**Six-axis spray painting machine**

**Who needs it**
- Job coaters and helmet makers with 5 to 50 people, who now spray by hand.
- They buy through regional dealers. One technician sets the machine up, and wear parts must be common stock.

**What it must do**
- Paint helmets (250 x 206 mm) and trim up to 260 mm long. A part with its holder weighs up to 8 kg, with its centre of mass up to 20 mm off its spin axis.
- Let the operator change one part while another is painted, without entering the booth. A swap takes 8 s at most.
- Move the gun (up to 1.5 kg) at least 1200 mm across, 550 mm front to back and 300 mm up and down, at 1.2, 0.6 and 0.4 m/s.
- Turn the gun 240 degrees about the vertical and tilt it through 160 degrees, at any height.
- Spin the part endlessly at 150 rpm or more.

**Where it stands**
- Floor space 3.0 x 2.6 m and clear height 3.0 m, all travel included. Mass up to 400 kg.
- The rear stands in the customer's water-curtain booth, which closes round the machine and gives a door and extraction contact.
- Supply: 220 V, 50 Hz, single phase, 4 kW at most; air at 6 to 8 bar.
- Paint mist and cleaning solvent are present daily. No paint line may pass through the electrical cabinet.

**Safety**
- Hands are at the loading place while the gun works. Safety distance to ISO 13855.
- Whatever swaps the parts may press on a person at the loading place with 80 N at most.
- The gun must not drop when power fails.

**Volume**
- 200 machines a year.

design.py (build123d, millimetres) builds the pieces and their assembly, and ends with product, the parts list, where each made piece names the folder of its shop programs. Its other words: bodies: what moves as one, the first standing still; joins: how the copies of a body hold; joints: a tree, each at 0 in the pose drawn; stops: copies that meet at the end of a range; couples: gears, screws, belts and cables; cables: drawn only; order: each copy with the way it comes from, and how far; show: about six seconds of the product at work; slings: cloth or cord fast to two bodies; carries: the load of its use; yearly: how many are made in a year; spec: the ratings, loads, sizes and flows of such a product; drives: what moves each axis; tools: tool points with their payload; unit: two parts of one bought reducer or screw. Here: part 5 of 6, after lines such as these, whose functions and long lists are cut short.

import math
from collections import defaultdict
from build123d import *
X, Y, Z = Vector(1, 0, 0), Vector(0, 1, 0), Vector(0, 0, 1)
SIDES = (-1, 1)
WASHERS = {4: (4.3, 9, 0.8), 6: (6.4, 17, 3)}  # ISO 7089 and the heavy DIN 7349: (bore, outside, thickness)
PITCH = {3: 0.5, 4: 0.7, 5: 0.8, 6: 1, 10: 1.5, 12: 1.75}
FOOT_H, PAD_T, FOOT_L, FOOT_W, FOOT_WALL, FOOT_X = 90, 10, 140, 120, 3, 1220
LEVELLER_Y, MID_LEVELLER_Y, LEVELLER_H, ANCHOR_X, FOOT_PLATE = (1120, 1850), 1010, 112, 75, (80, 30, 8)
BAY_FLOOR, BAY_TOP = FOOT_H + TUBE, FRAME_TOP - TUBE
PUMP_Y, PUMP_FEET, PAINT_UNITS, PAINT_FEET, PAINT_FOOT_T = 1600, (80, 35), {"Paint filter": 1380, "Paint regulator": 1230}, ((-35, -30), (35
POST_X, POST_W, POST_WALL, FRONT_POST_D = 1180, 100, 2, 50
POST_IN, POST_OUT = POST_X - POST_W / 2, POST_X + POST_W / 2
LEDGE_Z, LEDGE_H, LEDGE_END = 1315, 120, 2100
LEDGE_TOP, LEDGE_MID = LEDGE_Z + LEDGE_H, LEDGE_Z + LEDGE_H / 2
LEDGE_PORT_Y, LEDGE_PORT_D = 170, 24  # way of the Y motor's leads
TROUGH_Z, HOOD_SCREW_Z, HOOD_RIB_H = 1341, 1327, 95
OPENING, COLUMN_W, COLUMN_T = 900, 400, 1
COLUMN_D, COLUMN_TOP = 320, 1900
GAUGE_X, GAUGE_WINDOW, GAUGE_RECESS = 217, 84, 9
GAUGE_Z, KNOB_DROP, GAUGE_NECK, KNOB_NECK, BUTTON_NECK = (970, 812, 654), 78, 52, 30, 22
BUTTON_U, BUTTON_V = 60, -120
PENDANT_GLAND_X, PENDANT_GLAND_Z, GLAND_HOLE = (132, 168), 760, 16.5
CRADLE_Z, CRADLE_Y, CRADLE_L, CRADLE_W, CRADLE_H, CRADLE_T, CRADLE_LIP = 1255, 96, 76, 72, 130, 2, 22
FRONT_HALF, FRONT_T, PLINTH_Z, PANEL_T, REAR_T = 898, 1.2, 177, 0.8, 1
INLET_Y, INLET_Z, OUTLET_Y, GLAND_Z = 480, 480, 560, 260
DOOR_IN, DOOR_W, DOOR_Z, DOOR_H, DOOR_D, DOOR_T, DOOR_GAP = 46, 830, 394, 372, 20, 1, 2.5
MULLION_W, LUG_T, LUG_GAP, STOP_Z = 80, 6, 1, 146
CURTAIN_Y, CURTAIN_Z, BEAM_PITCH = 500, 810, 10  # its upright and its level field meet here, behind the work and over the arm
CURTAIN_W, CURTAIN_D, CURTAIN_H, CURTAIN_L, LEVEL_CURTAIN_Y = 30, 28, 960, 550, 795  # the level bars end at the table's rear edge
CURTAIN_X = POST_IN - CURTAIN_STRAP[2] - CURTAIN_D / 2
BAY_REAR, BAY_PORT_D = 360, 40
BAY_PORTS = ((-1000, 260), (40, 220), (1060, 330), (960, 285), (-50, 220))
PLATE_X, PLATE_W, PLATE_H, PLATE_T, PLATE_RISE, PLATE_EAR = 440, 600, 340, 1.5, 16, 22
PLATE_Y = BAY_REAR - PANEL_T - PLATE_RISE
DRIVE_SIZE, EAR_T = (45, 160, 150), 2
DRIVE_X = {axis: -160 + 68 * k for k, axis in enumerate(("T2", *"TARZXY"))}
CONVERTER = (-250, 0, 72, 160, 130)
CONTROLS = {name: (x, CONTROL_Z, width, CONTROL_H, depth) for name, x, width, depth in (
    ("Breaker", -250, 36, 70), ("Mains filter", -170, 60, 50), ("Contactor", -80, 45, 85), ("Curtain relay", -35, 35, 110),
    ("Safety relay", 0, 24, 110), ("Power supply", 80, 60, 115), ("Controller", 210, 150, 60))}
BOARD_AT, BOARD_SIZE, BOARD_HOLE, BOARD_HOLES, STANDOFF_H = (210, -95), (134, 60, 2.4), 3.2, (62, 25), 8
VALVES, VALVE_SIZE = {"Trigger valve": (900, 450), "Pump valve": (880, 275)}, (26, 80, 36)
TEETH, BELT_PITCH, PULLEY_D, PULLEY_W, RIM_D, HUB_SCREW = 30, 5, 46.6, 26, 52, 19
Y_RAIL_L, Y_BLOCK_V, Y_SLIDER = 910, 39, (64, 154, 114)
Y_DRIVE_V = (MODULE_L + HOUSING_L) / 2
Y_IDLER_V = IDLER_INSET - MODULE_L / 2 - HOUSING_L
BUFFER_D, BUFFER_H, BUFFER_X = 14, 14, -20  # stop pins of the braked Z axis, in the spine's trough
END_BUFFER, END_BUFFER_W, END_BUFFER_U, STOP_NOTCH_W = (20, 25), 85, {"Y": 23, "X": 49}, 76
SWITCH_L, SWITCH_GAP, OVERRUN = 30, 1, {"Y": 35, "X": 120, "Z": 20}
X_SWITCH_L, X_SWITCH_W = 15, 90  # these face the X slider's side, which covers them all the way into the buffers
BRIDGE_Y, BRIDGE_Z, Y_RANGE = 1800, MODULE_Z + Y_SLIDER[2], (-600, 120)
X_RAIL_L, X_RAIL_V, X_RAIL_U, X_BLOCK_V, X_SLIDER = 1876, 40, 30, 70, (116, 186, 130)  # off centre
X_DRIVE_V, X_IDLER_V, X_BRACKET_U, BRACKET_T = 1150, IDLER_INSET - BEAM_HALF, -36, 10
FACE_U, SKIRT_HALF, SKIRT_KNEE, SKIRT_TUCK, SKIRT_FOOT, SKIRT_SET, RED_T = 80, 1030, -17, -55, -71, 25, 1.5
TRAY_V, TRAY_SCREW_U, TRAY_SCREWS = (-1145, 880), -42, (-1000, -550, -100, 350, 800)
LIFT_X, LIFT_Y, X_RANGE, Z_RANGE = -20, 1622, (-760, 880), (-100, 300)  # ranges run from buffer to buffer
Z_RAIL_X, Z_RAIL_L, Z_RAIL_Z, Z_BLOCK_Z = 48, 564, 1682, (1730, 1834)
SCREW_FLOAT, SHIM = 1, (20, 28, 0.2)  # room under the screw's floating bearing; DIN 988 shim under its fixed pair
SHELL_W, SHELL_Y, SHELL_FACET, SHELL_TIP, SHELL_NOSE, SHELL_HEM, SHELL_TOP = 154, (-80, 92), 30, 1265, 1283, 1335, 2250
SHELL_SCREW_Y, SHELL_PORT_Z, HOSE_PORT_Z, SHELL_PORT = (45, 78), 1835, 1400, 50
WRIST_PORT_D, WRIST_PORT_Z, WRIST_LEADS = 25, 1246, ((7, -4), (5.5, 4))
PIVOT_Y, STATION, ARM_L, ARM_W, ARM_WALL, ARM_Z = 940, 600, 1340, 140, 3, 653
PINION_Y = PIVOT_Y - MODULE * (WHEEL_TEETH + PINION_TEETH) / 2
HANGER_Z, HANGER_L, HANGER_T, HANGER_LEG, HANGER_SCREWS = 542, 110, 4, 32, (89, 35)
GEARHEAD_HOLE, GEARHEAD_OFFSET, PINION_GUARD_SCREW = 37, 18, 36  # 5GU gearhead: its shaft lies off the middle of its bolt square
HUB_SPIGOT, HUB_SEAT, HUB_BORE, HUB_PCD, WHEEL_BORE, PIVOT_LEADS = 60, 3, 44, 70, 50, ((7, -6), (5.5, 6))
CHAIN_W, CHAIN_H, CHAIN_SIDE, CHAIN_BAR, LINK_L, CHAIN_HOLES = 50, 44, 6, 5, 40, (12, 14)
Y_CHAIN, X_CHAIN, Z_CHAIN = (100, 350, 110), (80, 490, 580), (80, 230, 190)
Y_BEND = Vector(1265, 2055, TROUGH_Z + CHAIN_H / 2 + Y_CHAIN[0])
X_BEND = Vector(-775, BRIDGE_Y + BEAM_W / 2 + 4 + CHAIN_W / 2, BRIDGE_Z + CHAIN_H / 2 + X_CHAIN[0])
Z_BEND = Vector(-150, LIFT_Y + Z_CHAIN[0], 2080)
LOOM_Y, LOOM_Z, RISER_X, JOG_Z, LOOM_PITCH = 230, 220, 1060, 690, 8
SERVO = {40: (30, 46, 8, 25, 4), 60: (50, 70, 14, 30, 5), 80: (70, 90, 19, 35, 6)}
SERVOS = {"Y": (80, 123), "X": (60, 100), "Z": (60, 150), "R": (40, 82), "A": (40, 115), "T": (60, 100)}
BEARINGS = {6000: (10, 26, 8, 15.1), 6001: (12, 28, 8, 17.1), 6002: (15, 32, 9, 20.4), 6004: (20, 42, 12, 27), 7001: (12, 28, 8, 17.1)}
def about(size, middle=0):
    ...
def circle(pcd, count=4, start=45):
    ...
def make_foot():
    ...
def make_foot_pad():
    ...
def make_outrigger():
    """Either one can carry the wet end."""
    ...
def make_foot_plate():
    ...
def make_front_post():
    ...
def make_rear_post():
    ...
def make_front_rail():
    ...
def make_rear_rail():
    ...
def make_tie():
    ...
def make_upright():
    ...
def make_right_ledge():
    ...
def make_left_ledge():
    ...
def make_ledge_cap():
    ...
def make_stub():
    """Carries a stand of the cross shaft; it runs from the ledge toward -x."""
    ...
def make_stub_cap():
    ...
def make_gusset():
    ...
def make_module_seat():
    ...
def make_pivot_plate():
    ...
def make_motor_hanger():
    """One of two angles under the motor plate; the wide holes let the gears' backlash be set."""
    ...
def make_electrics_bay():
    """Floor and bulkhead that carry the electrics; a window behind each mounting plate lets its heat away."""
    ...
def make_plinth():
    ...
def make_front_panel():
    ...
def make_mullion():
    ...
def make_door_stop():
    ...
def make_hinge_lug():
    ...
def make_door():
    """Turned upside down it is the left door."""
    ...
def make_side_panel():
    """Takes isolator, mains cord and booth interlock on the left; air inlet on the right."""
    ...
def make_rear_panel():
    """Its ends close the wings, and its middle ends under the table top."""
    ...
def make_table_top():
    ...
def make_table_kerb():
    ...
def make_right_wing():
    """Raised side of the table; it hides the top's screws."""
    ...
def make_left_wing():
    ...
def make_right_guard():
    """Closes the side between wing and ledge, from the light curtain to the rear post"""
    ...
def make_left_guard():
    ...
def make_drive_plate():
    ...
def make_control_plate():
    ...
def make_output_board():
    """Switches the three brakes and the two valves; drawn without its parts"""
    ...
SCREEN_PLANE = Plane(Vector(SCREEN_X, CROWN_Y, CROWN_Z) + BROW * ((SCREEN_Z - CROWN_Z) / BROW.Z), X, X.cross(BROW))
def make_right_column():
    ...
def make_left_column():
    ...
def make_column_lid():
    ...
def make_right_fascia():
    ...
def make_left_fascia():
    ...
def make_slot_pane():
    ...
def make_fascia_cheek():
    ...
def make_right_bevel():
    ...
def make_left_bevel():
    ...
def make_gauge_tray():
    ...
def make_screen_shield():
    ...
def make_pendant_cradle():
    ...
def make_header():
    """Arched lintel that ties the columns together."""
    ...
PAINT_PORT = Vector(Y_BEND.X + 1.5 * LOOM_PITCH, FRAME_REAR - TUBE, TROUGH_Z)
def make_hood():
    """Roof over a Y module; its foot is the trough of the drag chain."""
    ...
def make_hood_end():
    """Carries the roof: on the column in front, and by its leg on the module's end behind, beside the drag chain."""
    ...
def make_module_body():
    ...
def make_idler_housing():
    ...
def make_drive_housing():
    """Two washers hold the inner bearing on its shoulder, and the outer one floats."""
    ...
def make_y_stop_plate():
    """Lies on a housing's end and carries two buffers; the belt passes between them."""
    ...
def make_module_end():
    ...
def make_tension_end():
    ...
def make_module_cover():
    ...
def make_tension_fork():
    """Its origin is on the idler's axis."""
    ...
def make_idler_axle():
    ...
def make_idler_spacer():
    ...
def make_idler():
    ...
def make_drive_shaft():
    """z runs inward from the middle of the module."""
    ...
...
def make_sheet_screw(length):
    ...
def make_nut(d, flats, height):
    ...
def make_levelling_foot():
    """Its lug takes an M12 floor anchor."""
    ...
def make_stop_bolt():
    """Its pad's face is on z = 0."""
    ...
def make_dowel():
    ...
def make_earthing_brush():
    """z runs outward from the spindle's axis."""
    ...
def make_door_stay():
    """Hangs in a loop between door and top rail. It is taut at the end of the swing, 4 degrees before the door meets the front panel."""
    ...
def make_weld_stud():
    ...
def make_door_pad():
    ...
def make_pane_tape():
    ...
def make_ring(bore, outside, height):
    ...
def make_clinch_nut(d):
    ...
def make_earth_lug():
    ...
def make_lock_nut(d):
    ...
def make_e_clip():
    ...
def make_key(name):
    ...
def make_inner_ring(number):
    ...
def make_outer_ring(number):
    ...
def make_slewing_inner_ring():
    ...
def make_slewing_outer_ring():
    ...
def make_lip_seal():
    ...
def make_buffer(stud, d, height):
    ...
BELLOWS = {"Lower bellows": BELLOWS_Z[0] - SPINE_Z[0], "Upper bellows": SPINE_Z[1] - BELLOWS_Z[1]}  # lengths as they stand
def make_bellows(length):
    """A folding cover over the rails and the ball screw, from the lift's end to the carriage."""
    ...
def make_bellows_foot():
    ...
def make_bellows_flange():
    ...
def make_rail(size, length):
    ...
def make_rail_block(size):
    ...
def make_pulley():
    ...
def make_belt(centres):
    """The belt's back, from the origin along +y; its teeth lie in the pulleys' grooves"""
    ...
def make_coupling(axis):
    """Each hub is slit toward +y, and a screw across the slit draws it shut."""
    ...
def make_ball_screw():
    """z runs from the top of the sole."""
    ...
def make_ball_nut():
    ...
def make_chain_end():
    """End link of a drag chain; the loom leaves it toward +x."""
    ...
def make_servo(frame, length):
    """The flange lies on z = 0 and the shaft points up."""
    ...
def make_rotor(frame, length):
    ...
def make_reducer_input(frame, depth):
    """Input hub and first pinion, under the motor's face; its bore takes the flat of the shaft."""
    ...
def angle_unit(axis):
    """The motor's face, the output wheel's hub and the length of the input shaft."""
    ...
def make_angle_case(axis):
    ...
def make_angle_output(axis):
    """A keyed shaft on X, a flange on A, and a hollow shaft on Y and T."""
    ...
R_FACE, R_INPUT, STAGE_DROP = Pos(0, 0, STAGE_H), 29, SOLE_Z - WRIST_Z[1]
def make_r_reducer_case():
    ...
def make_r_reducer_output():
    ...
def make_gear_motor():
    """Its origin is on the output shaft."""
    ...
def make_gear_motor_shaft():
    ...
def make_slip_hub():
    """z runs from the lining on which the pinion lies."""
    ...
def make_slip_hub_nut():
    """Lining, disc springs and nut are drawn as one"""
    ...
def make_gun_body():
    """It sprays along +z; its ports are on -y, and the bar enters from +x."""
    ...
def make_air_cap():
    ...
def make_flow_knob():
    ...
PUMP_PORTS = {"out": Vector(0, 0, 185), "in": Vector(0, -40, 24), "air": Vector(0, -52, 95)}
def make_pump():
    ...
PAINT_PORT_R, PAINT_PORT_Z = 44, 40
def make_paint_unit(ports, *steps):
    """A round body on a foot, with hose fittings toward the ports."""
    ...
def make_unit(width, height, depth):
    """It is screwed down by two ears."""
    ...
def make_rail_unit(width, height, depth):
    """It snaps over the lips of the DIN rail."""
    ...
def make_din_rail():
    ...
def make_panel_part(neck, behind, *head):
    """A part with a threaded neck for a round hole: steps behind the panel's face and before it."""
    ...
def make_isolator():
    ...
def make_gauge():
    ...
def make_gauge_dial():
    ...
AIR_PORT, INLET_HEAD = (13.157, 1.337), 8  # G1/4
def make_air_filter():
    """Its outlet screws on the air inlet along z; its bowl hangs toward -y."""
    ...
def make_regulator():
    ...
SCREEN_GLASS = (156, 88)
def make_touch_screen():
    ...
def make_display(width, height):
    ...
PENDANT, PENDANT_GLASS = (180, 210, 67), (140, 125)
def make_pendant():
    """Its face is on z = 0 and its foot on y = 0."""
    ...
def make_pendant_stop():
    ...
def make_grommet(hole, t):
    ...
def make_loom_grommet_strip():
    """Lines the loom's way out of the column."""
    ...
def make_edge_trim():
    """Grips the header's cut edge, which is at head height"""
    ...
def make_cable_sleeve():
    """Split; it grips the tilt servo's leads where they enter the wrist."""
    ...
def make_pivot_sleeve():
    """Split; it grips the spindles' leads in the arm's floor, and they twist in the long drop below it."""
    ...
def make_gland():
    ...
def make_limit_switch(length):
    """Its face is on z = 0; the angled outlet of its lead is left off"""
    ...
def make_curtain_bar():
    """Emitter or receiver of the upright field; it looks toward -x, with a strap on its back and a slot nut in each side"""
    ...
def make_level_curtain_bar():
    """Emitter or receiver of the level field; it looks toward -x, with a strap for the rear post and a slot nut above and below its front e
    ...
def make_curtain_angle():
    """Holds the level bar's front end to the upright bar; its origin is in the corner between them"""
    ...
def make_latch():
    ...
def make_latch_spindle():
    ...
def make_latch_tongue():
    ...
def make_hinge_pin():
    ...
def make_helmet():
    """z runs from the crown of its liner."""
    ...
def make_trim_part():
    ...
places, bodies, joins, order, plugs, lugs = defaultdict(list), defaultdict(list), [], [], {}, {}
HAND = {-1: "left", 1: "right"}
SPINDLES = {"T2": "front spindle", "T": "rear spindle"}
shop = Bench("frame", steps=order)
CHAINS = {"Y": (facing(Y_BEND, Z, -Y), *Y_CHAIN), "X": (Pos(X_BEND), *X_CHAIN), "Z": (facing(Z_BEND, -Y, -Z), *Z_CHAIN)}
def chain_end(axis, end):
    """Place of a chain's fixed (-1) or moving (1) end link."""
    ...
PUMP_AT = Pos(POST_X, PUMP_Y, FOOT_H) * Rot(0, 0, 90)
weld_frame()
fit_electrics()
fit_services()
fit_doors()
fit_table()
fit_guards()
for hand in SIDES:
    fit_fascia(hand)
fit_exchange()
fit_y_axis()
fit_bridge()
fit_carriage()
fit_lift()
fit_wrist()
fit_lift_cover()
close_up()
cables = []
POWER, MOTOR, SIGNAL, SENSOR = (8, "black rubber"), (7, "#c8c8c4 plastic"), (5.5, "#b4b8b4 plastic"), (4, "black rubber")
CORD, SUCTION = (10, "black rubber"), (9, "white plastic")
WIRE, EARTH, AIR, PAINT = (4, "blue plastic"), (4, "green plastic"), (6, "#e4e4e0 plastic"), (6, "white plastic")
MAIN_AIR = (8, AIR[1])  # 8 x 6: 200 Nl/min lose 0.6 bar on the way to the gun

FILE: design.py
WIDE = 1000  # the corners after it are rounded as widely as they can be; 0 ends that


def corners_of(route):
    """A route names a body, then the points that lie on it."""
    body, radius, points = "frame", 0, []
    for item in route:
        if isinstance(item, str):
            body = item
        elif isinstance(item, int):
            radius = item
        else:
            points.append((body, Vector(item), radius))
    return points


def lay(kind, *route):
    """A lead along straight runs, with bends of four diameters' radius."""
    (d, finish), points = kind, corners_of(route)
    legs = [b[1] - a[1] for a, b in zip(points, points[1:])]
    room = [leg.length / (1 if k in (0, len(legs) - 1) else 2) for k, leg in enumerate(legs)]
    through = [[*points[0][:2], legs[0].normalized()]]
    for k, (body, at, radius) in enumerate(points[1:-1]):
        before, after = legs[k].normalized(), legs[k + 1].normalized()
        cut = min((radius or 4 * d) * math.tan(math.radians(before.get_angle(after)) / 2), room[k], room[k + 1])
        through += [[body, at - before * cut, before], [body, at + after * cut, after]]
    through.append([*points[-1][:2], legs[-1].normalized()])
    through = [p for p, q in zip(through, through[1:]) if (p[1] - q[1]).length > 2] + through[-1:]
    cables.append({"d": d, "finish": finish, "through": through})


def chain_route(axis, fixed, bend_on, moving):
    """From the fixed end link round the bend to the moving one."""
    bend, radius, *_ = CHAINS[axis]
    ends = [(chain_end(axis, end) * Pos(-LINK_L, 0, 0)).position for end in SIDES]
    return [fixed, ends[0], bend_on, WIDE, *((bend * Pos(-radius, 0, end * radius)).position for end in SIDES), 0, moving, ends[1]]


def on_lift(x, y, z):
    return Vector(LIFT_X + x, LIFT_Y + y, z)


CHAIN_ROUTES = [chain_route("Y", "frame", "frame", "bridge"), chain_route("X", "bridge", "bridge", "carriage"), chain_route("Z", "carriage", "lift", "lift")]
Y_RUN_Z, X_RUN_Z = about(2 * Y_CHAIN[0], Y_BEND.Z), about(2 * X_CHAIN[0], X_BEND.Z)
# The loom's way, stretch by stretch
LOOM = {
    "bay": ["frame", (RISER_X - 200, LOOM_Y, LOOM_Z), (RISER_X, LOOM_Y, LOOM_Z)],
    "riser": [(RISER_X, LOOM_Y, JOG_Z), (Y_BEND.X, LOOM_Y, JOG_Z)],
    "column": [(Y_BEND.X, LOOM_Y, Y_RUN_Z[0]), *CHAIN_ROUTES[0], (Y_BEND.X, X_BEND.Y, Y_RUN_Z[1])],
    "bridge": [(TRAY_V[1] + 130, X_BEND.Y, Y_RUN_Z[1]), (TRAY_V[1] + 30, X_BEND.Y, X_RUN_Z[0]), *CHAIN_ROUTES[1], (Z_BEND.X, X_BEND.Y, X_RUN_Z[1]),
               (Z_BEND.X, Z_BEND.Y + Z_CHAIN[0], X_RUN_Z[1]), *CHAIN_ROUTES[2], (Z_BEND.X, LIFT_Y, SHELL_PORT_Z)],
    "lift": [on_lift(-38, 0, SHELL_PORT_Z), on_lift(-38, 0, HOSE_PORT_Z), on_lift(-SHELL_W / 2 - 25, 0, HOSE_PORT_Z)],
}

def loom(row, column, first, last):
    """The route of one of the loom's 4 x 4 places, from one stretch to another."""
    points = corners_of(sum(LOOM.values(), []))
    stretches = [name for name, route in LOOM.items() for _ in corners_of(route)]
    ways = [(b[1] - a[1]).normalized() for a, b in zip(points, points[1:])]
    shift, route, wanted = Vector(0, column - 1.5, row - 1.5) * LOOM_PITCH, [], list(LOOM)[list(LOOM).index(first):list(LOOM).index(last) + 1]
    for stretch, (body, at, radius), before, after in zip(stretches, points, ways[:1] + ways, ways + ways[-1:]):
        mitre = shift - before * (shift.dot(after) / (1 + before.dot(after)))
        shift = mitre - after * mitre.dot(after)
        route += [body, radius, at + mitre] * (stretch in wanted)
    return route


def at_x(p, x):
    return Vector(x, p.Y, p.Z)


def at_y(p, y):
    return Vector(p.X, y, p.Z)


def at_z(p, z):
    return Vector(p.X, p.Y, z)


UNITS = {**{name: (x - PLATE_X, *rest) for name, (x, *rest) in CONTROLS.items()}, "Converter": (CONVERTER[0] + PLATE_X, *CONVERTER[1:]),
         **{axis: (x + PLATE_X, 0, *DRIVE_SIZE) for axis, x in DRIVE_X.items()}}
BOARD_TERMINALS = {"supply": (-22, 1), "inputs": (18, 1), **{coil: (22 * k - 44, -1) for k, coil in enumerate(("Z", "A", *VALVES, "exchange"))}}
BOARD_TERMINAL_Y = 24


def terminal(unit, end, across=0, out=25):
    """A terminal on the top (1) or the underside (-1) of a unit, so far out from its plate."""
    x, z, _, height, _ = UNITS[unit]
    return Vector(x + across, PLATE_Y - out, DOOR_Z + z + end * height / 2)


def board_terminal(name):
    x, end = BOARD_TERMINALS[name]
    return Vector(BOARD_AT[0] + x - PLATE_X, PLATE_Y - STANDOFF_H - 4, DOOR_Z + BOARD_AT[1] + end * BOARD_TERMINAL_Y)


def link(kind, a, b, z):
    """Two terminals, joined by a run at height z."""
    lay(kind, a, at_z(a, z), at_z(b, z), b)


def from_bay(start, route):
    """Down from a terminal and along the bay's floor into the loom."""
    entry = route[2]
    return [start, Vector(start.X, entry.Y, entry.Z), *route]


def port(number, x=0, z=0):
    return Vector(BAY_PORTS[number][0] + x, BAY_REAR, BAY_PORTS[number][1] + z)


def switch_tail(number, way, piece="Limit switch", length=SWITCH_L):
    return (places[piece][number - 1] * Pos(0, 0, 2 - length)).position + way * 4


def slack(start, out, forward):
    """A loop from the lift's side that lets the wrist turn through its whole range."""
    far = start + Vector(-out, -forward)
    return [WIDE, start - X * out, far - Z * 20, far - Z * 160]


def wire_cabinet():
    high, low, wall = BAY_TOP - 25, DOOR_Z - 10, -POST_OUT
    inlet, isolator = Vector(wall, INLET_Y, GLAND_Z), Vector(wall + 44, INLET_Y, INLET_Z)
    lay(CORD, at_z(inlet, 5) + Vector(-110, 900), at_z(inlet, 5) - X * 110, inlet - X * 110, inlet + X * 110, at_x(isolator, wall + 110) - Z * 5, isolator - Z * 5)
    booth, hole, relay = at_y(inlet, OUTLET_Y), port(0, 0, -10), terminal("Safety relay", -1, -6, 30)
    lay(POWER, at_z(booth, 4) + Vector(-90, 820), at_z(booth, 4) - X * 90, booth - X * 90, at_x(booth, hole.X), hole + Y * 60, at_y(hole, relay.Y - 40),
        at_z(relay, hole.Z) - Y * 40, relay - Z * 60, relay)
    feed, hole = terminal("Breaker", -1, out=45), port(0)
    lay(CORD, isolator + Z * 5, at_x(isolator, hole.X) + Z * 5, at_y(hole, INLET_Y), at_y(hole, feed.Y), at_z(feed, hole.Z), feed)
    link(POWER, terminal("Breaker", 1), terminal("Mains filter", 1, -12), high)
    link(POWER, terminal("Mains filter", -1, 12), terminal("Contactor", -1, -10), low)
    link(WIRE, terminal("Mains filter", -1, -12, 34), terminal("Power supply", -1, -15, 34), low - 14)
    link(WIRE, terminal("Contactor", -1, 12, 60), terminal("Safety relay", -1, 0, 60), low)
    link(WIRE, terminal("Power supply", 1, -15), terminal("Safety relay", 1), high)
    link(WIRE, terminal("Power supply", 1, 15), terminal("Controller", 1, -60), high)
    link(WIRE, terminal("Safety relay", -1, 0, 12), board_terminal("supply"), low)
    lay(SIGNAL, terminal("Controller", -1, BOARD_TERMINALS["inputs"][0], 12), board_terminal("inputs"))
    row = ["Converter", *DRIVE_X]
    link(POWER, terminal("Contactor", 1, 0, 60), terminal("Converter", 1, 0, 60), high)
    link(SIGNAL, terminal("Controller", 1, 60, 40), terminal("Converter", 1, -20, 40), high)
    link(WIRE, terminal("Safety relay", 1, 0, 45), terminal("Controller", 1, -40, 45), high - 8)
    link(SENSOR, terminal("Safety relay", 1, 0, 75), terminal("Converter", 1, 20, 75), high)
    for k, axis in enumerate(SPINDLES):
        link(WIRE, terminal("Controller", 1, 40 - 10 * k, 12), terminal(axis, 1, 14, 12), high + 6 * k)
    for k, (a, b) in enumerate(zip(row, row[1:])):
        for kind, out in ((POWER, 90), (SIGNAL, 25), (SENSOR, 52))[: 2 if a == "Converter" else 3]:
            link(kind, terminal(a, 1, 0, out + 14 * (k % 2)), terminal(b, 1, 0, out + 14 * (k % 2)), high - 35)

    # The servo drives' safe-torque-off lead, the Z brake and the trigger valve pass through the curtain relay.
    link(SIGNAL, terminal("Safety relay", 1, 0, 90), terminal("Curtain relay", 1, -10, 90), high)
    link(WIRE, terminal("Curtain relay", 1, 0, 33), terminal("Controller", 1, -20, 33), high - 16)
    link(SENSOR, terminal("Curtain relay", 1, 0, 52), terminal("T2", 1, 0, 52), high)
    coils = {name: board_terminal(name) for name in ("Z", "A", *VALVES)}
    for k, name in enumerate(("Z", "Trigger valve")):
        link(WIRE, coils[name], terminal("Curtain relay", -1, 10, 12 + 8 * k), BAY_FLOOR + 110 - 10 * k)
        coils[name] = terminal("Curtain relay", -1, -10, 12 + 8 * k)
    for k, axis in enumerate("ZA"):
        link(WIRE, coils[axis], terminal(axis, -1, 14, 12), BAY_FLOOR + 30 + 10 * k)
    for k, (name, (x, z)) in enumerate(VALVES.items()):
        plug, start, hole, run = Vector(x + VALVE_SIZE[0] / 2, BAY_REAR + 30, z - 26), coils[name], port(2 + k, -8, -6), BAY_FLOOR + 50 + 6 * k
        lay(WIRE, start, at_z(start, run), Vector(hole.X, start.Y, run), at_y(hole, start.Y), hole + Y * 30, at_x(plug, hole.X), plug)
    earth, lug = terminal("Breaker", -1, 10, 16), lugs["mains"]
    lay(EARTH, earth, at_z(earth, lug.Z), at_y(lug, earth.Y) + X * 60, lug + X * 25, lug)
    for hand in HAND.values():
        fixed, hinged = lugs[f"{hand} door"], lugs[f"on {hand} door"]
        lay(EARTH, fixed, WIDE, fixed + Z * 100, f"{hand} door", hinged + Z * 100, hinged)
        link(EARTH, lugs[f"{hand} plate"], lugs[f"on {hand} plate"], BAY_FLOOR + 65)


def wire_curtain():
    """Each upright bar has a lead through its wing to the curtain relay, and a link to the level bar."""
    for s, hole in zip(SIDES, (port(0, -10, 6), port(3, 7, -7))):
        foot, relay = Vector(s * CURTAIN_X, CURTAIN_Y, CURTAIN_Z - BEAM_PITCH / 2), terminal("Curtain relay", -1, 8 * s, 95)
        lay(SIGNAL, foot, at_z(foot, hole.Z + 40), hole + Y * 70, at_y(hole, relay.Y), at_z(relay, hole.Z), relay)
        level = Vector(s * CURTAIN_X, LEVEL_CURTAIN_Y - CURTAIN_L / 2 + 60, CURTAIN_Z - CURTAIN_W / 2)
        link(SIGNAL, foot + X * s * 8, level, level.Z - 50)


def wire_column():
    panel = Pos(OPENING, 0, 0) * SCREEN_PLANE.location
    for k, (kind, unit, u, v, depth) in enumerate(((SIGNAL, "Controller", -70, -30, 31), (SENSOR, "Safety relay", -BUTTON_U, BUTTON_V, 37),
                                                   (SENSOR, "Safety relay", BUTTON_U, BUTTON_V, 37))):
        start, end, riser = terminal(unit, -1, 0, (40, 80, 90)[k]), (panel * Pos(u, v, -depth)).position, Vector(RISER_X - 30, 150 + 10 * k, BAY_FLOOR + 15)
        lay(kind, start, at_x(riser, start.X), riser, at_z(riser, end.Z), end)
    for k, unit in enumerate(("Controller", "Safety relay")):
        start, hole = terminal(unit, -1, 6, (44, 70)[k]), Vector(OPENING + PENDANT_GLAND_X[k], COLUMN_D, PENDANT_GLAND_Z)
        riser, plug = Vector(hole.X, COLUMN_D - 45, BAY_FLOOR + 15 + 10 * k), Vector(OPENING - CRADLE_W + 16, CRADLE_Y + 55 + 15 * k, CRADLE_Z)
        lay(POWER, start, at_x(riser, start.X), riser, at_z(riser, hole.Z), hole + Y * (70 + 16 * k), WIDE,
            Vector(OPENING + 20, COLUMN_D + 50, hole.Z + 20 + 40 * k), at_z(plug, 900 + 110 * k), plug)


def pipe_wet_end():
    """Pump, surge filter with its return to the pail, and regulator; gives the regulator's outlet."""
    suction, out, air = ((PUMP_AT * Pos(PUMP_PORTS[name])).position for name in ("in", "out", "air"))
    strainer, regulator = (Vector(POST_X, y, FOOT_H + PAINT_PORT_Z) for y in PAINT_UNITS.values())
    feed = strainer + Y * PAINT_PORT_R
    lay(SUCTION, out, out + Z * 50, at_y(out, feed.Y + 50) + Z * 50, feed + Y * 50, feed)
    lay(SUCTION, strainer - Y * PAINT_PORT_R, regulator + Y * PAINT_PORT_R)
    for start, x in ((suction, POST_OUT + 36), (strainer + X * PAINT_PORT_R, POST_OUT + 48)):
        lay(SUCTION, start, at_x(start, x), Vector(x, start.Y, 5), Vector(x, LEDGE_END, 5))
    valve, gland = Vector(VALVES["Pump valve"][0], BAY_REAR + VALVE_SIZE[2], GLAND_Z), Vector(POST_OUT + 60, OUTLET_Y, GLAND_Z)
    lay(MAIN_AIR, valve, at_y(valve, gland.Y), gland, at_x(air, gland.X), air)
    lug, gland, body = lugs["pump"], Vector(POST_OUT, INLET_Y, GLAND_Z), out + Vector(10, -20, -25)
    lay(EARTH, lug, lug + X * 70, gland - X * 70, gland + X * 45, at_y(gland, OUTLET_Y) + Vector(45, 0, 15), at_x(body, gland.X + 45), body)
    return regulator + X * PAINT_PORT_R


def pipe_gun():
    inlet, knobs = Vector(POST_OUT - 33, INLET_Y, INLET_Z), [Vector(OPENING + GAUGE_X, GAUGE_RECESS + 30, z - KNOB_DROP) for z in GAUGE_Z]
    # The inlet feeds the trigger valve and the right port of each regulator: atomising, fan and pump air from the top down.
    for k, knob in enumerate(knobs):
        hole, outlet, beside = port(2, 6, 9 * k - 9), inlet + Vector(0, 8 - 8 * k, -2), knob + X * (86 - 9 * k)
        lay(MAIN_AIR, outlet, at_x(outlet, hole.X), at_y(hole, outlet.Y), at_y(hole, 320), Vector(knob.X, 240, hole.Z), at_z(knob, hole.Z), at_z(beside, hole.Z), beside, knob + X * 12)
        lay(AIR, knob + Z * 20, knob + Z * (KNOB_DROP - 5))
    hole = port(3, 0, 5)
    valve = at_x(hole, VALVES["Pump valve"][0])
    lay(MAIN_AIR, knobs[2] - X * 12, at_x(knobs[2], hole.X), at_y(hole, knobs[2].Y), hole + Y * 100, valve + Y * 100, valve + Y * VALVE_SIZE[2])
    x, z = VALVES["Trigger valve"]
    valve = Vector(x + VALVE_SIZE[0] / 2, BAY_REAR + 20, z)
    lay(AIR, inlet + Z * 6, at_x(inlet, valve.X + 150) + Z * 6, valve + Vector(60, 0, 15), valve + Z * 15)

    # Atomising, fan and trigger air run with the loom to the gun. Paint never enters the cabinet: one unbroken antistatic hose
    # rises outside the rear post and joins the loom in the open trough.
    for k, (kind, plug) in enumerate(zip((MAIN_AIR, MAIN_AIR, AIR, PAINT), plugs["gun"])):
        route = loom(0, k, "riser" if k == 2 else "column", "lift")
        entry, exit_ = route[2], route[-1]
        if k < 2:
            lane = Vector(RISER_X, LOOM_Y - 35, knobs[k].Z)
            start = [knobs[k] - X * 12, at_x(knobs[k], lane.X), lane, at_x(lane, entry.X), at_z(entry, lane.Z + 120)]
        elif k == 2:
            hole = port(2, -4, 6)
            start = [valve - Z * 15, valve + Vector(60, 0, -15), Vector(hole.X, BAY_REAR + 70, valve.Z - 15), hole + Y * 70, hole - Y * 30, at_z(entry, hole.Z)]
        else:
            out = pipe_wet_end()
            start, route = [out, at_x(out, entry.X), at_z(PAINT_PORT, out.Z), at_y(entry, PAINT_PORT.Y)], route[3:]
        lay(kind, *start, *route, *slack(exit_, 60 + 8 * k, 190), "gun", plug + Z * (70 + 8 * k), plug)


def wire_axes():
    slots = {"X": (3, 2), "Z": (3, 0), "R": (2, 0), "A": (1, 0)}
    for k, kind in enumerate((MOTOR, SIGNAL)):
        for axis, (row, column) in slots.items():
            route, plug = loom(row, column + k, "bay", {"X": "column", "A": "lift"}.get(axis, "bridge")), plugs[axis][k]
            last, sleeve = route[-1], on_lift(WRIST_FACE, 0, WRIST_PORT_Z + WRIST_LEADS[k][1])
            tail = {"X": [at_x(last, plug.X - 45 - 15 * k), plug - X * (45 + 15 * k)],
                    "Z": [at_x(last, plug.X - 12 * k), plug - Y * (40 + 15 * k)],
                    "R": [at_x(last, plug.X + 12 * k), at_z(plug, 1600) + Vector(12 * k, -32), plug + Vector(12 * k, -32)],
                    "A": [*slack(last, 30 + 8 * k, 140), "wrist", sleeve - X * 56, sleeve + X * 4, plug - X * 4]}[axis]
            lay(kind, *from_bay(terminal(axis, -1, 0, PLATE_Y - route[2].Y), route), *tail, plug)

        hole, plug, start = Vector(POST_X + 9 * k - 4, LEDGE_PORT_Y, LEDGE_MID), plugs["Y"][k], terminal("Y", -1, 10 * k, 130)
        riser, behind = Vector(RISER_X + 20 + 9 * k, LEDGE_PORT_Y, LOOM_Z + 40 - 9 * k), LEDGE_END + 35
        lay(kind, start, at_x(riser, start.X), riser, at_z(riser, 1150 - 9 * k), at_z(hole, 1150 - 9 * k), hole, at_y(hole, behind),
            Vector(plug.X + 40, behind, plug.Z), plug + X * 40, plug)

        # The spindles' leads rise through the pivot; they twist half a turn over the 500 mm below its sleeve.
        for s, axis in zip(SIDES, SPINDLES):
            hole, plug, start = port(1, 10 * k - 5, 5 - 4 * s), plugs[axis][k], terminal(axis, -1, 0, 60 + 12 * k)
            sleeve = Vector(PIVOT_LEADS[k][1], PIVOT_Y + s * abs(PIVOT_LEADS[k][1]), ARM_FLOOR + 50)
            lay(kind, start, at_z(start, hole.Z), at_y(hole, start.Y), hole + Y * 200, at_z(sleeve, BAY_FLOOR + 20 - 4 * s) - Y * 200,
                at_z(sleeve, BAY_FLOOR + 20 - 4 * s), "arm", sleeve, at_z(plug, ARM_FLOOR + 20 - 10 * k), plug)
    box = Vector(0, PINION_Y - GEARHEAD_OFFSET - 75, HANGER_Z - 120)
    for kind, start, hole, plug in ((POWER, terminal("Converter", -1, 0, 40), port(1, 0, -8), box + X * 10), (WIRE, board_terminal("exchange"), port(4, 0, 9), box - X * 10)):
        lay(kind, start, at_z(start, hole.Z), at_y(hole, start.Y), hole + Y * 120, plug - Y * 90, plug)


def wire_switches():
    inputs = [terminal("Controller", -1, 22 + 5 * k, 40) for k in range(10)]
    for k in range(len(ARM_SWITCHES)):
        hole, tail = port(4, 6 * k - 9, -4), switch_tail(1 + k, -Y)
        lay(SENSOR, inputs[k], at_z(inputs[k], hole.Z), at_y(hole, inputs[k].Y), hole + Y * 100, tail - Y * 230, tail)

    for k in range(2):
        tail, gap = switch_tail(5 + k, -Z), Vector(Y_BEND.X - 18, LOOM_Y - 30, TROUGH_Z + 45 + 5 * k)
        riser, lane = Vector(RISER_X - 20 - 6 * k, gap.Y, LOOM_Z - 30 + 6 * k), POST_OUT + 5
        lay(SENSOR, inputs[4 + k], at_x(riser, inputs[4 + k].X), riser, at_z(riser, 1220 + 6 * k), at_z(gap, 1220 + 6 * k), gap, at_y(gap, COLUMN_D + 40),
            Vector(lane, COLUMN_D + 120, gap.Z), Vector(lane, tail.Y, gap.Z), Vector(lane, tail.Y, LEDGE_TOP + 10), tail)

        route, tail = loom(1, 2 + k, "bay", "column"), switch_tail(1 + k, -Z, "Short limit switch", X_SWITCH_L)
        drop = at_x(route[-1], SKIRT_HALF + 50 + 10 * k)
        under = Vector(drop.X, tail.Y, BRIDGE_Z - 25)
        lay(SENSOR, *from_bay(inputs[6 + k], route), drop, at_z(drop, under.Z), under, at_z(under, tail.Z - 35 + 8 * k), tail - Z * (35 - 8 * k), tail)

        route, tail = loom(2, 2 + k, "bay", "bridge"), switch_tail(7 + k, X)
        lay(SENSOR, *from_bay(inputs[8 + k], route), at_x(route[-1], tail.X + 25), tail + X * 25, tail)


for links in CHAIN_ROUTES:  # the drag chains between their end links
    lay((CHAIN_H, "black plastic"), *links)
wire_cabinet()
wire_curtain()
wire_column()
pipe_gun()
wire_axes()
wire_switches()


def placed(piece, shape):
    return [at * shape for at in places[piece]]


if __name__ == "__main__":
    assembly = Compound(children=[
        *placed("Rear rail", make_rear_rail()),  # Rear rail
        *placed("Tie", make_tie()),  # Tie
        *placed("Front rail", make_front_rail()),  # Front rail
        *placed("Electrics bay", make_electrics_bay()),  # Electrics bay
        *placed("Upright", make_upright()),  # Upright
        *placed("Front post", make_front_post()),  # Front post
        *placed("Rear post", make_rear_post()),  # Rear post
        *placed("Pivot plate", make_pivot_plate()),  # Pivot plate
        *placed("Motor hanger", make_motor_hanger()),  # Motor hanger
        *placed("Foot", make_foot()),  # Foot
        *placed("Outrigger", make_outrigger()),  # Outrigger
        *placed("Plinth", make_plinth()),  # Plinth
        *placed("Front panel", make_front_panel()),  # Front panel
        *placed("Mullion", make_mullion()),  # Mullion
        *placed("Door stop", make_door_stop()),  # Door stop
        *placed("Hinge lug", make_hinge_lug()),  # Hinge lug
        *placed("Side panel", make_side_panel()),  # Side panel
        *placed("Left column", make_left_column()),  # Left column
        *placed("Left ledge", make_left_ledge()),  # Left ledge
        *placed("Stub", make_stub()),  # Stub
        *placed("Ledge cap", make_ledge_cap()),  # Ledge cap
        *placed("Gusset", make_gusset()),  # Gusset
        *placed("Module seat", make_module_seat()),  # Module seat
        *placed("Stub cap", make_stub_cap()),  # Stub cap
        *placed("Column lid", make_column_lid()),  # Column lid
        *placed("Right column", make_right_column()),  # Right column
        *placed("Right ledge", make_right_ledge()),  # Right ledge
        *placed("Header", make_header()),  # Header
        *placed("Foot pad", make_foot_pad()),  # Foot pad
        *placed("Foot plate", make_foot_plate()),  # Foot plate
        *placed("Levelling foot", make_levelling_foot()),  # Levelling foot
        *placed("Nut M12", make_nut(12, 18, 10.8)),  # Nut M12
        *placed("Control plate", make_control_plate()),  # Control plate
        *placed("Standoff", make_ring(3, 4.2, STANDOFF_H)),  # Standoff
        *placed("Output board", make_output_board()),  # Output board
        *placed("Cap screw M3x6", make_cap_screw(3, 6)),  # Cap screw M3x6
        *placed("DIN rail", make_din_rail()),  # DIN rail
        *placed("Sheet screw 4.2x9.5", make_sheet_screw(9.5)),  # Sheet screw 4.2x9.5
        *placed("Breaker", make_rail_unit(*CONTROLS["Breaker"][2:])),  # Breaker
        *placed("Mains filter", make_rail_unit(*CONTROLS["Mains filter"][2:])),  # Mains filter
        *placed("Contactor", make_rail_unit(*CONTROLS["Contactor"][2:])),  # Contactor
        *placed("Curtain relay", make_rail_unit(*CONTROLS["Curtain relay"][2:])),  # Curtain relay
        *placed("Safety relay", make_rail_unit(*CONTROLS["Safety relay"][2:])),  # Safety relay
        *placed("Power supply", make_rail_unit(*CONTROLS["Power supply"][2:])),  # Power supply
        *placed("Controller", make_rail_unit(*CONTROLS["Controller"][2:])),  # Controller
        *placed("Button screw M4x8", make_button_screw(4, 8)),  # Button screw M4x8
        *placed("Nut M4", make_nut(4, 7, 3.2)),  # Nut M4
        *placed("Drive plate", make_drive_plate()),  # Drive plate
        *placed("Converter", make_unit(*CONVERTER[2:])),  # Converter
        *placed("Servo drive 400 W", make_unit(*DRIVE_SIZE)),  # Servo drive 400 W
        *placed("Servo drive 100 W", make_unit(*DRIVE_SIZE)),  # Servo drive 100 W
        *placed("Servo drive 750 W", make_unit(*DRIVE_SIZE)),  # Servo drive 750 W
        *placed("Earth stud", make_cap_screw(6, 16)),  # Earth stud
        *placed("Lock washer", make_ring(6.4, 11, 1)),  # Lock washer
        *placed("Earth lug", make_earth_lug()),  # Earth lug
        *placed("Nut M6", make_nut(6, 10, 5.2)),  # Nut M6
        *placed("Grommet", make_grommet(LEDGE_PORT_D, POST_WALL)),  # Grommet
        *placed("Loom grommet strip", make_loom_grommet_strip()),  # Loom grommet strip
        *placed("Gland", make_gland()),  # Gland
        *placed("Gland nut", make_nut(16, 24, 8)),  # Gland nut
        *placed("Trigger valve", make_unit(*VALVE_SIZE)),  # Trigger valve
        *placed("Pump valve", make_unit(*VALVE_SIZE)),  # Pump valve
        *placed("Pump", make_pump()),  # Pump
        *placed("Paint filter", make_paint_unit((Y, -Y, X), (60, 60), (56, 200), (22, 212))),  # Paint filter
        *placed("Paint regulator", make_paint_unit((Y, -Y, X), (44, 52), (70, 68), (34, 110), (10, 124), (40, 138))),  # Paint regulator
        *placed("Sheet screw 4.2x13", make_sheet_screw(13)),  # Sheet screw 4.2x13
        *placed("Bay grommet", make_grommet(BAY_PORT_D, PANEL_T)),  # Bay grommet
        *placed("Isolator", make_isolator()),  # Isolator
        *placed("Panel nut M22", make_nut(BUTTON_NECK, 27, 5)),  # Panel nut M22
        *placed("Air inlet", make_panel_part(BUTTON_NECK, 34, (28, INLET_HEAD), (AIR_PORT[0], INLET_HEAD + 8))),  # Air inlet
        *placed("Air filter", make_air_filter()),  # Air filter
        *placed("Door pad", make_door_pad()),  # Door pad
        *placed("Hinge washer", make_ring(5.3, 10, LUG_GAP)),  # Hinge washer
        *placed("Door", make_door()),  # Door
        *placed("Weld stud", make_weld_stud()),  # Weld stud
        *placed("Hinge pin", make_hinge_pin()),  # Hinge pin
        *placed("Door stay", make_door_stay()),  # Door stay
        *placed("Latch", make_latch()),  # Latch
        *placed("Latch spindle", make_latch_spindle()),  # Latch spindle
        *placed("Latch tongue", make_latch_tongue()),  # Latch tongue
        *placed("Button screw M5x10", make_button_screw(5, 10)),  # Button screw M5x10
        *placed("Table top", make_table_top()),  # Table top
        *placed("Table kerb", make_table_kerb()),  # Table kerb
        *placed("Left wing", make_left_wing()),  # Left wing
        *placed("Right wing", make_right_wing()),  # Right wing
        *placed("Left guard", make_left_guard()),  # Left guard
        *placed("Right guard", make_right_guard()),  # Right guard
        *placed("Light curtain receiver", make_curtain_bar()),  # Light curtain receiver
        *placed("Light curtain emitter", make_curtain_bar()),  # Light curtain emitter
        *placed("Level light curtain receiver", make_level_curtain_bar()),  # Level light curtain receiver
        *placed("Level light curtain emitter", make_level_curtain_bar()),  # Level light curtain emitter
        *placed("Curtain angle", make_curtain_angle()),  # Curtain angle
        *placed("Left fascia", make_left_fascia()),  # Left fascia
        *placed("Left bevel", make_left_bevel()),  # Left bevel
        *placed("Fascia cheek", make_fascia_cheek()),  # Fascia cheek
        *placed("Pane tape", make_pane_tape()),  # Pane tape
        *placed("Slot pane", make_slot_pane()),  # Slot pane
        *placed("Clinch nut", make_clinch_nut(4)),  # Clinch nut
        *placed("Button screw M4x6", make_button_screw(4, 6)),  # Button screw M4x6
        *placed("Right fascia", make_right_fascia()),  # Right fascia
        *placed("Right bevel", make_right_bevel()),  # Right bevel
        *placed("Gauge tray", make_gauge_tray()),  # Gauge tray
        *placed("Pendant cradle", make_pendant_cradle()),  # Pendant cradle
        *placed("Gauge", make_gauge()),  # Gauge
        *placed("Gauge dial", make_gauge_dial()),  # Gauge dial
        *placed("Gauge ring", make_ring(GAUGE_NECK, 62, 5)),  # Gauge ring
        *placed("Regulator", make_regulator()),  # Regulator
        *placed("Regulator ring", make_ring(KNOB_NECK, 38, 5)),  # Regulator ring
        *placed("Screen shield", make_screen_shield()),  # Screen shield
        *placed("Touch screen", make_touch_screen()),  # Touch screen
        *placed("Screen display", make_display(*SCREEN_GLASS)),  # Screen display
        *placed("Start button", make_panel_part(BUTTON_NECK, 40, (30, 8), (20, 11))),  # Start button
        *placed("Stop button", make_panel_part(BUTTON_NECK, 40, (30, 8), (20, 16), (40, 30))),  # Stop button
        *placed("Pivot seat", make_pivot_seat()),  # Pivot seat
        *placed("Cap screw M6x20", make_cap_screw(6, 20)),  # Cap screw M6x20
        *placed("Slewing outer ring", make_slewing_outer_ring()),  # Slewing outer ring
        *placed("Slewing inner ring", make_slewing_inner_ring()),  # Slewing inner ring
        *placed("Cap screw M5x25", make_cap_screw(5, 25)),  # Cap screw M5x25
        *placed("Sunk screw M5x25", make_sunk_screw(5, 25)),  # Sunk screw M5x25
        *placed("Pivot hub", make_pivot_hub()),  # Pivot hub
        *placed("Inner ring 6002", make_inner_ring(6002)),  # Inner ring 6002
        *placed("Outer ring 6002", make_outer_ring(6002)),  # Outer ring 6002
        *placed("Exchange arm", make_exchange_arm()),  # Exchange arm
        *placed("Arm doubler", make_arm_doubler()),  # Arm doubler
        *placed("Clinch nut M5", make_clinch_nut(5)),  # Clinch nut M5
        *placed("Spur wheel", make_spur_wheel()),  # Spur wheel
        *placed("Stop dog", make_stop_dog()),  # Stop dog
        *placed("T reducer case", make_angle_case("T")),  # T reducer case
        *placed("T reducer input", make_reducer_input(60, angle_unit("T")[2])),  # T reducer input
        *placed("T reducer output", make_angle_output("T")),  # T reducer output
        *placed("Set screw M5x8", make_set_screw(5, 8)),  # Set screw M5x8
        *placed("Cap screw M5x35", make_cap_screw(5, 35)),  # Cap screw M5x35
        *placed("Servo 400 W", make_servo(*SERVOS["X"])),  # Servo 400 W
        *placed("Rotor 400 W", make_rotor(*SERVOS["X"])),  # Rotor 400 W
        *placed("Cap screw M5x16", make_cap_screw(5, 16)),  # Cap screw M5x16
        *placed("Pivot sleeve", make_pivot_sleeve()),  # Pivot sleeve
        *placed("Pulley", make_pulley()),  # Pulley
        *placed("Motor plate", make_motor_plate()),  # Motor plate
        *placed("Stop block", make_stop_block()),  # Stop block
        *placed("Stop bolt", make_stop_bolt()),  # Stop bolt
        *placed("Stop bolt nut", make_nut(10, 16, 5)),  # Stop bolt nut
        *placed("Gear motor", make_gear_motor()),  # Gear motor
        *placed("Gear motor shaft", make_gear_motor_shaft()),  # Gear motor shaft
        *placed("Cap screw M6x65", make_cap_screw(6, 65)),  # Cap screw M6x65
        *placed("Pinion key", make_key("Pinion key")),  # Pinion key
        *placed("Slip hub", make_slip_hub()),  # Slip hub
        *placed("Slip hub nut", make_slip_hub_nut()),  # Slip hub nut
        *placed("Pinion", make_pinion()),  # Pinion
        *placed("Set screw M4x6", make_set_screw(4, 6)),  # Set screw M4x6
        *placed("Pinion guard", make_pinion_guard()),  # Pinion guard
        *placed("Cap screw M4x12", make_cap_screw(4, 12)),  # Cap screw M4x12
        *placed("Limit switch", make_limit_switch(SWITCH_L)),  # Limit switch
        *placed("Short limit switch", make_limit_switch(X_SWITCH_L)),  # Short limit switch
        *placed("Switch nut", make_nut(8, 13, 4)),  # Switch nut
        *placed("Wide washer M6", make_ring(*WASHERS[6])),  # Wide washer M6
        *placed("Cap screw M6x14", make_cap_screw(6, 14)),  # Cap screw M6x14
        *placed("Spindle housing", make_spindle_housing()),  # Spindle housing
        *placed("Inner ring 6004", make_inner_ring(6004)),  # Inner ring 6004
        *placed("Outer ring 6004", make_outer_ring(6004)),  # Outer ring 6004
        *placed("Lip seal", make_lip_seal()),  # Lip seal
        *placed("Spindle", make_spindle()),  # Spindle
        *placed("Lock nut M20", make_lock_nut(20)),  # Lock nut M20
        *placed("Cap screw M5x40", make_cap_screw(5, 40)),  # Cap screw M5x40
        *placed("Spindle spacer", make_spindle_spacer()),  # Spindle spacer
        *placed("Earthing brush", make_earthing_brush()),  # Earthing brush
        *placed("Hub key", make_key("Hub key")),  # Hub key
        *placed("Labyrinth cap", make_labyrinth_cap()),  # Labyrinth cap
        *placed("Spindle disc", make_spindle_disc()),  # Spindle disc
        *placed("Work stem", make_work_stem()),  # Work stem
        *placed("Cap screw M5x30", make_cap_screw(5, 30)),  # Cap screw M5x30
        *placed("Cap screw M6x12", make_cap_screw(6, 12)),  # Cap screw M6x12
        *placed("Arm cap", make_arm_cap()),  # Arm cap
        *placed("Arm pad", make_arm_pad()),  # Arm pad
        *placed("Arm lid", make_arm_lid()),  # Arm lid
        *placed("Module body", make_module_body()),  # Module body
        *placed("Y rail", make_rail(20, Y_RAIL_L)),  # Y rail
        *placed("Rail block 20", make_rail_block(20)),  # Rail block 20
        *placed("Y stop plate", make_y_stop_plate()),  # Y stop plate
        *placed("End buffer", make_buffer(6, *END_BUFFER)),  # End buffer
        *placed("Drive housing", make_drive_housing()),  # Drive housing
        *placed("Inner ring 6001", make_inner_ring(6001)),  # Inner ring 6001
        *placed("Outer ring 6001", make_outer_ring(6001)),  # Outer ring 6001
        *placed("Drive shaft", make_drive_shaft()),  # Drive shaft
        *placed("E-clip", make_e_clip()),  # E-clip
        *placed("Idler housing", make_idler_housing()),  # Idler housing
        *placed("Idler", make_idler()),  # Idler
        *placed("Tension fork", make_tension_fork()),  # Tension fork
        *placed("Idler spacer", make_idler_spacer()),  # Idler spacer
        *placed("Idler axle", make_idler_axle()),  # Idler axle
        *placed("Y slider", make_y_slider()),  # Y slider
        *placed("Cap screw M5x12", make_cap_screw(5, 12)),  # Cap screw M5x12

        *placed("Y belt", make_belt(Y_DRIVE_V - Y_IDLER_V)),  # Y belt
        *placed("Belt clamp", make_belt_clamp()),  # Belt clamp
        *placed("Cap screw M5x20", make_cap_screw(5, 20)),  # Cap screw M5x20
        *placed("Module end", make_module_end()),  # Module end
        *placed("Tension end", make_tension_end()),  # Tension end
        *placed("Cap screw M5x100", make_cap_screw(5, 100)),  # Cap screw M5x100
        *placed("Cap screw M6x25", make_cap_screw(6, 25)),  # Cap screw M6x25
        *placed("Set screw M6x16", make_set_screw(6, 16)),  # Set screw M6x16
        *placed("Module cover", make_module_cover()),  # Module cover
        *placed("Cross shaft", make_cross_shaft()),  # Cross shaft
        *placed("Key", make_key("Key")),  # Key
        *placed("Cross shaft key", make_key("Cross shaft key")),  # Cross shaft key
        *placed("Drive shaft key", make_key("Drive shaft key")),  # Drive shaft key
        *placed("Y reducer case", make_angle_case("Y")),  # Y reducer case
        *placed("Y reducer input", make_reducer_input(80, angle_unit("Y")[2])),  # Y reducer input
        *placed("Y reducer output", make_angle_output("Y")),  # Y reducer output
        *placed("Shaft stand", make_shaft_stand()),  # Shaft stand
        *placed("Y coupling", make_coupling("Y")),  # Y coupling
        *placed("Servo 750 W", make_servo(*SERVOS["Y"])),  # Servo 750 W
        *placed("Rotor 750 W", make_rotor(*SERVOS["Y"])),  # Rotor 750 W
        *placed("Cap screw M6x16", make_cap_screw(6, 16)),  # Cap screw M6x16
        *placed("Coupling guard", make_coupling_guard()),  # Coupling guard
        *placed("Bridge beam", make_bridge_beam()),  # Bridge beam
        *placed("X rail", make_rail(15, X_RAIL_L)),  # X rail
        *placed("Cap screw M4x16", make_cap_screw(4, 16)),  # Cap screw M4x16
        *placed("Rail block 15", make_rail_block(15)),  # Rail block 15
        *placed("X stop plate", make_x_stop_plate()),  # X stop plate
        *placed("Reducer bracket", make_reducer_bracket()),  # Reducer bracket
        *placed("X reducer case", make_angle_case("X")),  # X reducer case
        *placed("X reducer input", make_reducer_input(60, angle_unit("X")[2])),  # X reducer input
        *placed("X reducer output", make_angle_output("X")),  # X reducer output
        *placed("Pulley journal", make_pulley_journal()),  # Pulley journal
        *placed("Bearing bracket", make_bearing_bracket()),  # Bearing bracket
        *placed("Beam drive end", make_beam_drive_end()),  # Beam drive end
        *placed("X slider", make_x_slider()),  # X slider
        *placed("Washer M4", make_ring(*WASHERS[4])),  # Washer M4
        *placed("X belt", make_belt(X_DRIVE_V - X_IDLER_V)),  # X belt
        *placed("Cap screw M5x14", make_cap_screw(5, 14)),  # Cap screw M5x14
        *placed("Beam idler end", make_beam_idler_end()),  # Beam idler end
        *placed("Y chain arm", make_y_chain_arm()),  # Y chain arm
        *placed("Chain end", make_chain_end()),  # Chain end
        *placed("Chain tray", make_chain_tray()),  # Chain tray
        *placed("Beam lid", make_beam_lid()),  # Beam lid
        *placed("Bridge cover", make_bridge_cover()),  # Bridge cover
        *placed("Skirt end", make_skirt_end()),  # Skirt end
        *placed("Saddle", make_saddle()),  # Saddle
        *placed("Carriage rib", make_carriage_rib()),  # Carriage rib
        *placed("Carriage plate", make_carriage_plate()),  # Carriage plate
        *placed("X chain arm", make_x_chain_arm()),  # X chain arm
        *placed("Lift spine", make_lift_spine()),  # Lift spine
        *placed("Z rail", make_rail(15, Z_RAIL_L)),  # Z rail
        *placed("Buffer", make_buffer(5, BUFFER_D, BUFFER_H)),  # Buffer
        *placed("Bearing shim", make_ring(*SHIM)),  # Bearing shim
        *placed("Dowel", make_dowel()),  # Dowel
        *placed("Lift sole", make_lift_sole()),  # Lift sole
        *placed("Inner ring 6000", make_inner_ring(6000)),  # Inner ring 6000
        *placed("Outer ring 6000", make_outer_ring(6000)),  # Outer ring 6000
        *placed("Ball screw", make_ball_screw()),  # Ball screw
        *placed("Ball nut", make_ball_nut()),  # Ball nut
        *placed("Nut block", make_nut_block()),  # Nut block
        *placed("Lift head", make_lift_head()),  # Lift head
        *placed("Inner ring 7001", make_inner_ring(7001)),  # Inner ring 7001
        *placed("Outer ring 7001", make_outer_ring(7001)),  # Outer ring 7001
        *placed("Lock nut M12", make_lock_nut(12)),  # Lock nut M12
        *placed("Motor bell", make_motor_bell()),  # Motor bell
        *placed("Z coupling", make_coupling("Z")),  # Z coupling
        *placed("Servo 400 W brake", make_servo(*SERVOS["Z"])),  # Servo 400 W brake
        *placed("Rotor 400 W brake", make_rotor(*SERVOS["Z"])),  # Rotor 400 W brake
        *placed("Cap screw M5x80", make_cap_screw(5, 80)),  # Cap screw M5x80
        *placed("R reducer case", make_r_reducer_case()),  # R reducer case
        *placed("R reducer input", make_reducer_input(40, R_INPUT)),  # R reducer input
        *placed("R reducer output", make_r_reducer_output()),  # R reducer output
        *placed("Servo 100 W", make_servo(*SERVOS["R"])),  # Servo 100 W
        *placed("Rotor 100 W", make_rotor(*SERVOS["R"])),  # Rotor 100 W
        *placed("Lower bellows", make_bellows(BELLOWS["Lower bellows"])),  # Lower bellows
        *placed("Upper bellows", make_bellows(BELLOWS["Upper bellows"])),  # Upper bellows
        *placed("Bellows foot", make_bellows_foot()),  # Bellows foot
        *placed("Bellows flange", make_bellows_flange()),  # Bellows flange
        *placed("Cap screw M4x20", make_cap_screw(4, 20)),  # Cap screw M4x20
        *placed("Cap screw M4x25", make_cap_screw(4, 25)),  # Cap screw M4x25
        *placed("Wrist top", make_wrist_top()),  # Wrist top
        *placed("Wrist side", make_wrist_side()),  # Wrist side
        *placed("A reducer case", make_angle_case("A")),  # A reducer case
        *placed("A reducer input", make_reducer_input(40, angle_unit("A")[2])),  # A reducer input
        *placed("A reducer output", make_angle_output("A")),  # A reducer output
        *placed("Servo 100 W brake", make_servo(*SERVOS["A"])),  # Servo 100 W brake
        *placed("Rotor 100 W brake", make_rotor(*SERVOS["A"])),  # Rotor 100 W brake
        *placed("Cable sleeve", make_cable_sleeve()),  # Cable sleeve
        *placed("Wrist cover", make_wrist_cover()),  # Wrist cover
        *placed("Wrist floor", make_wrist_floor()),  # Wrist floor
        *placed("Gun bar", make_gun_bar()),  # Gun bar
        *placed("Gun body", make_gun_body()),  # Gun body
        *placed("Air cap", make_air_cap()),  # Air cap
        *placed("Flow knob", make_flow_knob()),  # Flow knob
        *placed("Lift cover", make_lift_cover()),  # Lift cover
        *placed("Lift cap", make_lift_cap()),  # Lift cap
        *placed("Lift side", make_lift_side()),  # Lift side
        *placed("Z chain arm", make_z_chain_arm()),  # Z chain arm
        *placed("Loom grommet", make_grommet(SHELL_PORT, RED_T)),  # Loom grommet
        *placed("Chain mast", make_chain_mast()),  # Chain mast
        *placed("Edge trim", make_edge_trim()),  # Edge trim
        *placed("Rear panel", make_rear_panel()),  # Rear panel
        *placed("Hood", make_hood()),  # Hood
        *placed("Hood end", make_hood_end()),  # Hood end
        *placed("Pendant", make_pendant()),  # Pendant
        *placed("Pendant display", make_display(*PENDANT_GLASS)),  # Pendant display
        *placed("Pendant stop", make_pendant_stop()),  # Pendant stop
        *placed("Head form", make_head_form()),  # Head form
        *placed("Helmet nest", make_helmet_nest()),  # Helmet nest
        *placed("Set screw M6x10", make_set_screw(6, 10)),  # Set screw M6x10
        *placed("Helmet spring", make_helmet_spring()),  # Helmet spring
        *placed("Helmet", make_helmet()),  # Helmet
        *placed("Trim part", make_trim_part()),  # Trim part
    ])


def made(material, finish, *names, **more):
    return {name: {"folder": name.lower().replace(" ", "_"), "material": material, "finish": finish, **more} for name in names}


def bought(name, finish, grams, *threads, **more):
    return {"bought": name, "finish": finish, "grams": grams, **({"threads": sum(threads, [])} if threads else {}), **more}


def thread(d, depth, points, along=Z, pitch=None, male=False):
    return [{"male": male, "d": d, "pitch": pitch or PITCH[d], "from": Vector(p), "to": Vector(p) + along * depth} for p in points]


def neck(d, depth, pitch=1.5, z=0):
    """An outside thread on the axis, from z downward."""
    return thread(d, depth, [(0, 0, z)], -Z, pitch, True)


def motor_threads(axis, face):
    _, pcd, _, _, screw = SERVO[SERVOS[axis][0]]
    return thread(screw, 10, [(face * Pos(x, y)).position for x, y in circle(pcd)], -Plane(face).z_dir)


def reducer(axis, name, grams, face, case=(), output=()):
    return {f"{axis} reducer case": bought(name, "aluminium", 0.87 * grams, motor_threads(axis, face), *case),
            f"{axis} reducer input": bought(name, "steel", 0.05 * grams), f"{axis} reducer output": bought(name, "steel", 0.08 * grams, *output)}


def joint(name, kind, on, moves, at, axis, travel=None, **more):
    return {"name": name, "type": kind, "on": on, "moves": moves, "at": at, "axis": axis, **({"range": travel} if travel else {}), **more}


def spinner(body, on, copy, axis):
    """A hinge that turns all round, through the origin of a copy."""
    piece, _, number = copy.rpartition("-")
    return joint(body, "hinge", on, body, places[piece][int(number) - 1].position, axis)


BLUE, DOOR_BLUE, ARM_BLUE, RED = "#62aed0 paint", "#6888b8 paint", "#5c9fdc paint", "#a8122f paint"
WHITE, GREY, BLACK = "#dcdcd8 paint", "#a9a9a6 paint", "#26262a paint"
STEEL, SHEET, PROFILE, PLATE, LIGHT_SHEET = "mild steel S235", "steel DC01", "aluminium 6063-T6", "aluminium 6061-T6", "aluminium 5052-H32"
STANDARDS = {"Cap screw": "ISO4762", "Button screw": "ISO7380", "Sunk screw": "ISO10642", "Set screw": "ISO4026", "Sheet screw": "TAPPING"}
SERVO_GRAMS = {"750 W": 2400, "400 W": 1200, "400 W brake": 1700, "100 W": 470, "100 W brake": 680}
GUN, BALL_SCREW = "automatic air spray gun WRA-200, nozzle 1.3", "ball screw 1610 with flanged nut and machined ends"
SLEWING, LATCH = "crossed-roller bearing RU124, sealed", "quarter-turn cabinet lock with friction spring"
WAY_COVER = "folding way cover of coated cloth, 148 wide, 35 to 440 long, with tapped flanges"
SCREEN, TEACH, GAUGE = "touch screen 7 inch 24 V 8 W", "teach pendant 24 V with stop button", "panel pressure gauge 10 bar"
DEGREES_PER_MM = 360 / (TEETH * BELT_PITCH)

product = {
    "name": "Six-axis spray painting machine",
    "yearly": 200,
    "pieces": {
        **made(STEEL, WHITE, "Front post", "Rear post", "Front rail", "Rear rail", "Tie", "Upright", "Left ledge", "Right ledge", "Ledge cap", "Stub",
               "Stub cap", "Gusset", "Module seat", "Pivot plate", "Motor hanger", "Motor plate", "Stop block", "Mullion", "Hinge lug", "Door stop"),
        **made(STEEL, BLACK, "Foot", "Outrigger", "Foot plate"),  # coated white with the frame, then painted black by hand
        **made("rubber NBR", "black rubber", "Foot pad", "Arm pad"),
        **made(SHEET, WHITE, "Electrics bay", "Plinth", "Front panel", "Side panel", "Left column", "Right column", "Column lid", "Header"),
        **made(SHEET, BLUE, "Left fascia", "Right fascia", "Left bevel", "Right bevel", "Fascia cheek", "Gauge tray", "Pendant cradle"),
        **made(SHEET, DOOR_BLUE, "Door"),
        **made("galvanised steel DX51D", "zinc steel", "Drive plate", "Control plate"),
        **made("stainless steel 304", "stainless steel", "Table top", "Table kerb", "Left wing", "Right wing"),
        **made("acrylic", "#3c2a6a plastic", "Slot pane"),
        **made("PA12", "grey plastic", "Pinion guard"),
        **made("stainless spring steel 301", "stainless steel", "Helmet spring", flexible=True),
        **made("FR4", "green plastic", "Output board"),
        **made(LIGHT_SHEET, BLACK, "Screen shield"),
        **made(LIGHT_SHEET, WHITE, "Rear panel", "Hood", "Hood end", "Coupling guard", "Chain mast", "X chain arm"),
        **made(LIGHT_SHEET, RED, "Bridge cover", "Skirt end", "Beam lid", "Chain tray", "Y chain arm", "Lift cover", "Lift cap", "Lift side", "Z chain arm"),
        **made(LIGHT_SHEET, "aluminium", "Helmet nest"),
        **made(LIGHT_SHEET, GREY, "Wrist cover", "Wrist floor"),
        **made(LIGHT_SHEET, ARM_BLUE, "Arm cap", "Arm lid"),
        **made(PROFILE, "aluminium", "Module body", "Idler housing", "Drive housing", "Module cover", "Lift spine"),
        **made(PROFILE, RED, "Bridge beam"),
        **made(PROFILE, ARM_BLUE, "Exchange arm"),
        **made(PLATE, "#6f737a paint", "Module end", "Tension end"),
        **made(PLATE, RED, "Beam idler end", "Beam drive end", "Carriage plate"),
        **made(PLATE, "aluminium", "Tension fork", "Idler", "Y slider", "X slider", "Shaft stand", "Reducer bracket", "Saddle", "Carriage rib", "Nut block",
               "Lift head", "Lift sole", "Motor bell", "Wrist top", "Wrist side", "Pivot hub", "Head form", "Belt clamp", "Arm doubler", "Work stem",
               "Pivot seat", "Bearing bracket", "X stop plate", "Y stop plate"),
        **made(PLATE, BLACK, "Spindle housing"),
        **made(PLATE, ARM_BLUE, "Labyrinth cap"),
        **made(PLATE, "#77726c paint", "Spindle disc"),
        **made("steel C45", "blackened steel", "Idler axle", "Idler spacer", "Drive shaft", "Pulley journal", "Spur wheel", "Pinion"),
        **made(STEEL, "blackened steel", "Stop dog"),
        **made("steel C45", "blackened steel", "Spindle", threads=neck(20, SPINDLE_THREAD[1] - SPINDLE_THREAD[0], 1, SPINDLE_THREAD[1])),
        **made("stainless steel 303", "stainless steel", "Gun bar", "Spindle spacer"),
        **made("hardened shaft steel", "steel", "Cross shaft"),
        **made(LIGHT_SHEET, WHITE, "Left guard", "Right guard", "Curtain angle"),

        **{name: {"bought": f"{standard} {name.split()[-1]}"} for kind, standard in STANDARDS.items() for name in places if name.startswith(kind)},
        **{f"{ring} ring {number}": {"bought": f"BEARING {number}"} for ring in ("Inner", "Outer") for number in BEARINGS if number < 7000},
        **{f"{ring} ring 7001": bought("angular-contact ball bearing 7001", "steel", grams) for ring, grams in (("Inner", 7), ("Outer", 16))},
        **{f"Nut M{d}": {"bought": f"ISO4032 M{d}"} for d in (4, 6, 12)},
        "Stop bolt nut": {"bought": "ISO4035 M10"},
        "Stop bolt": bought("steel stop bolt M10 x 30 with urethane pad", "zinc steel", 26, neck(10, 30, z=-9)),
        "Levelling foot": bought("bolt-down levelling foot M12 x 100, base 80, 10 kN", "zinc steel", 330, neck(12, LEVELLER_H - 14, PITCH[12], LEVELLER_H)),
        "Dowel": {"bought": "ISO2338 3x16"},
        "Switch nut": {"bought": "ISO4035 M8x1"},
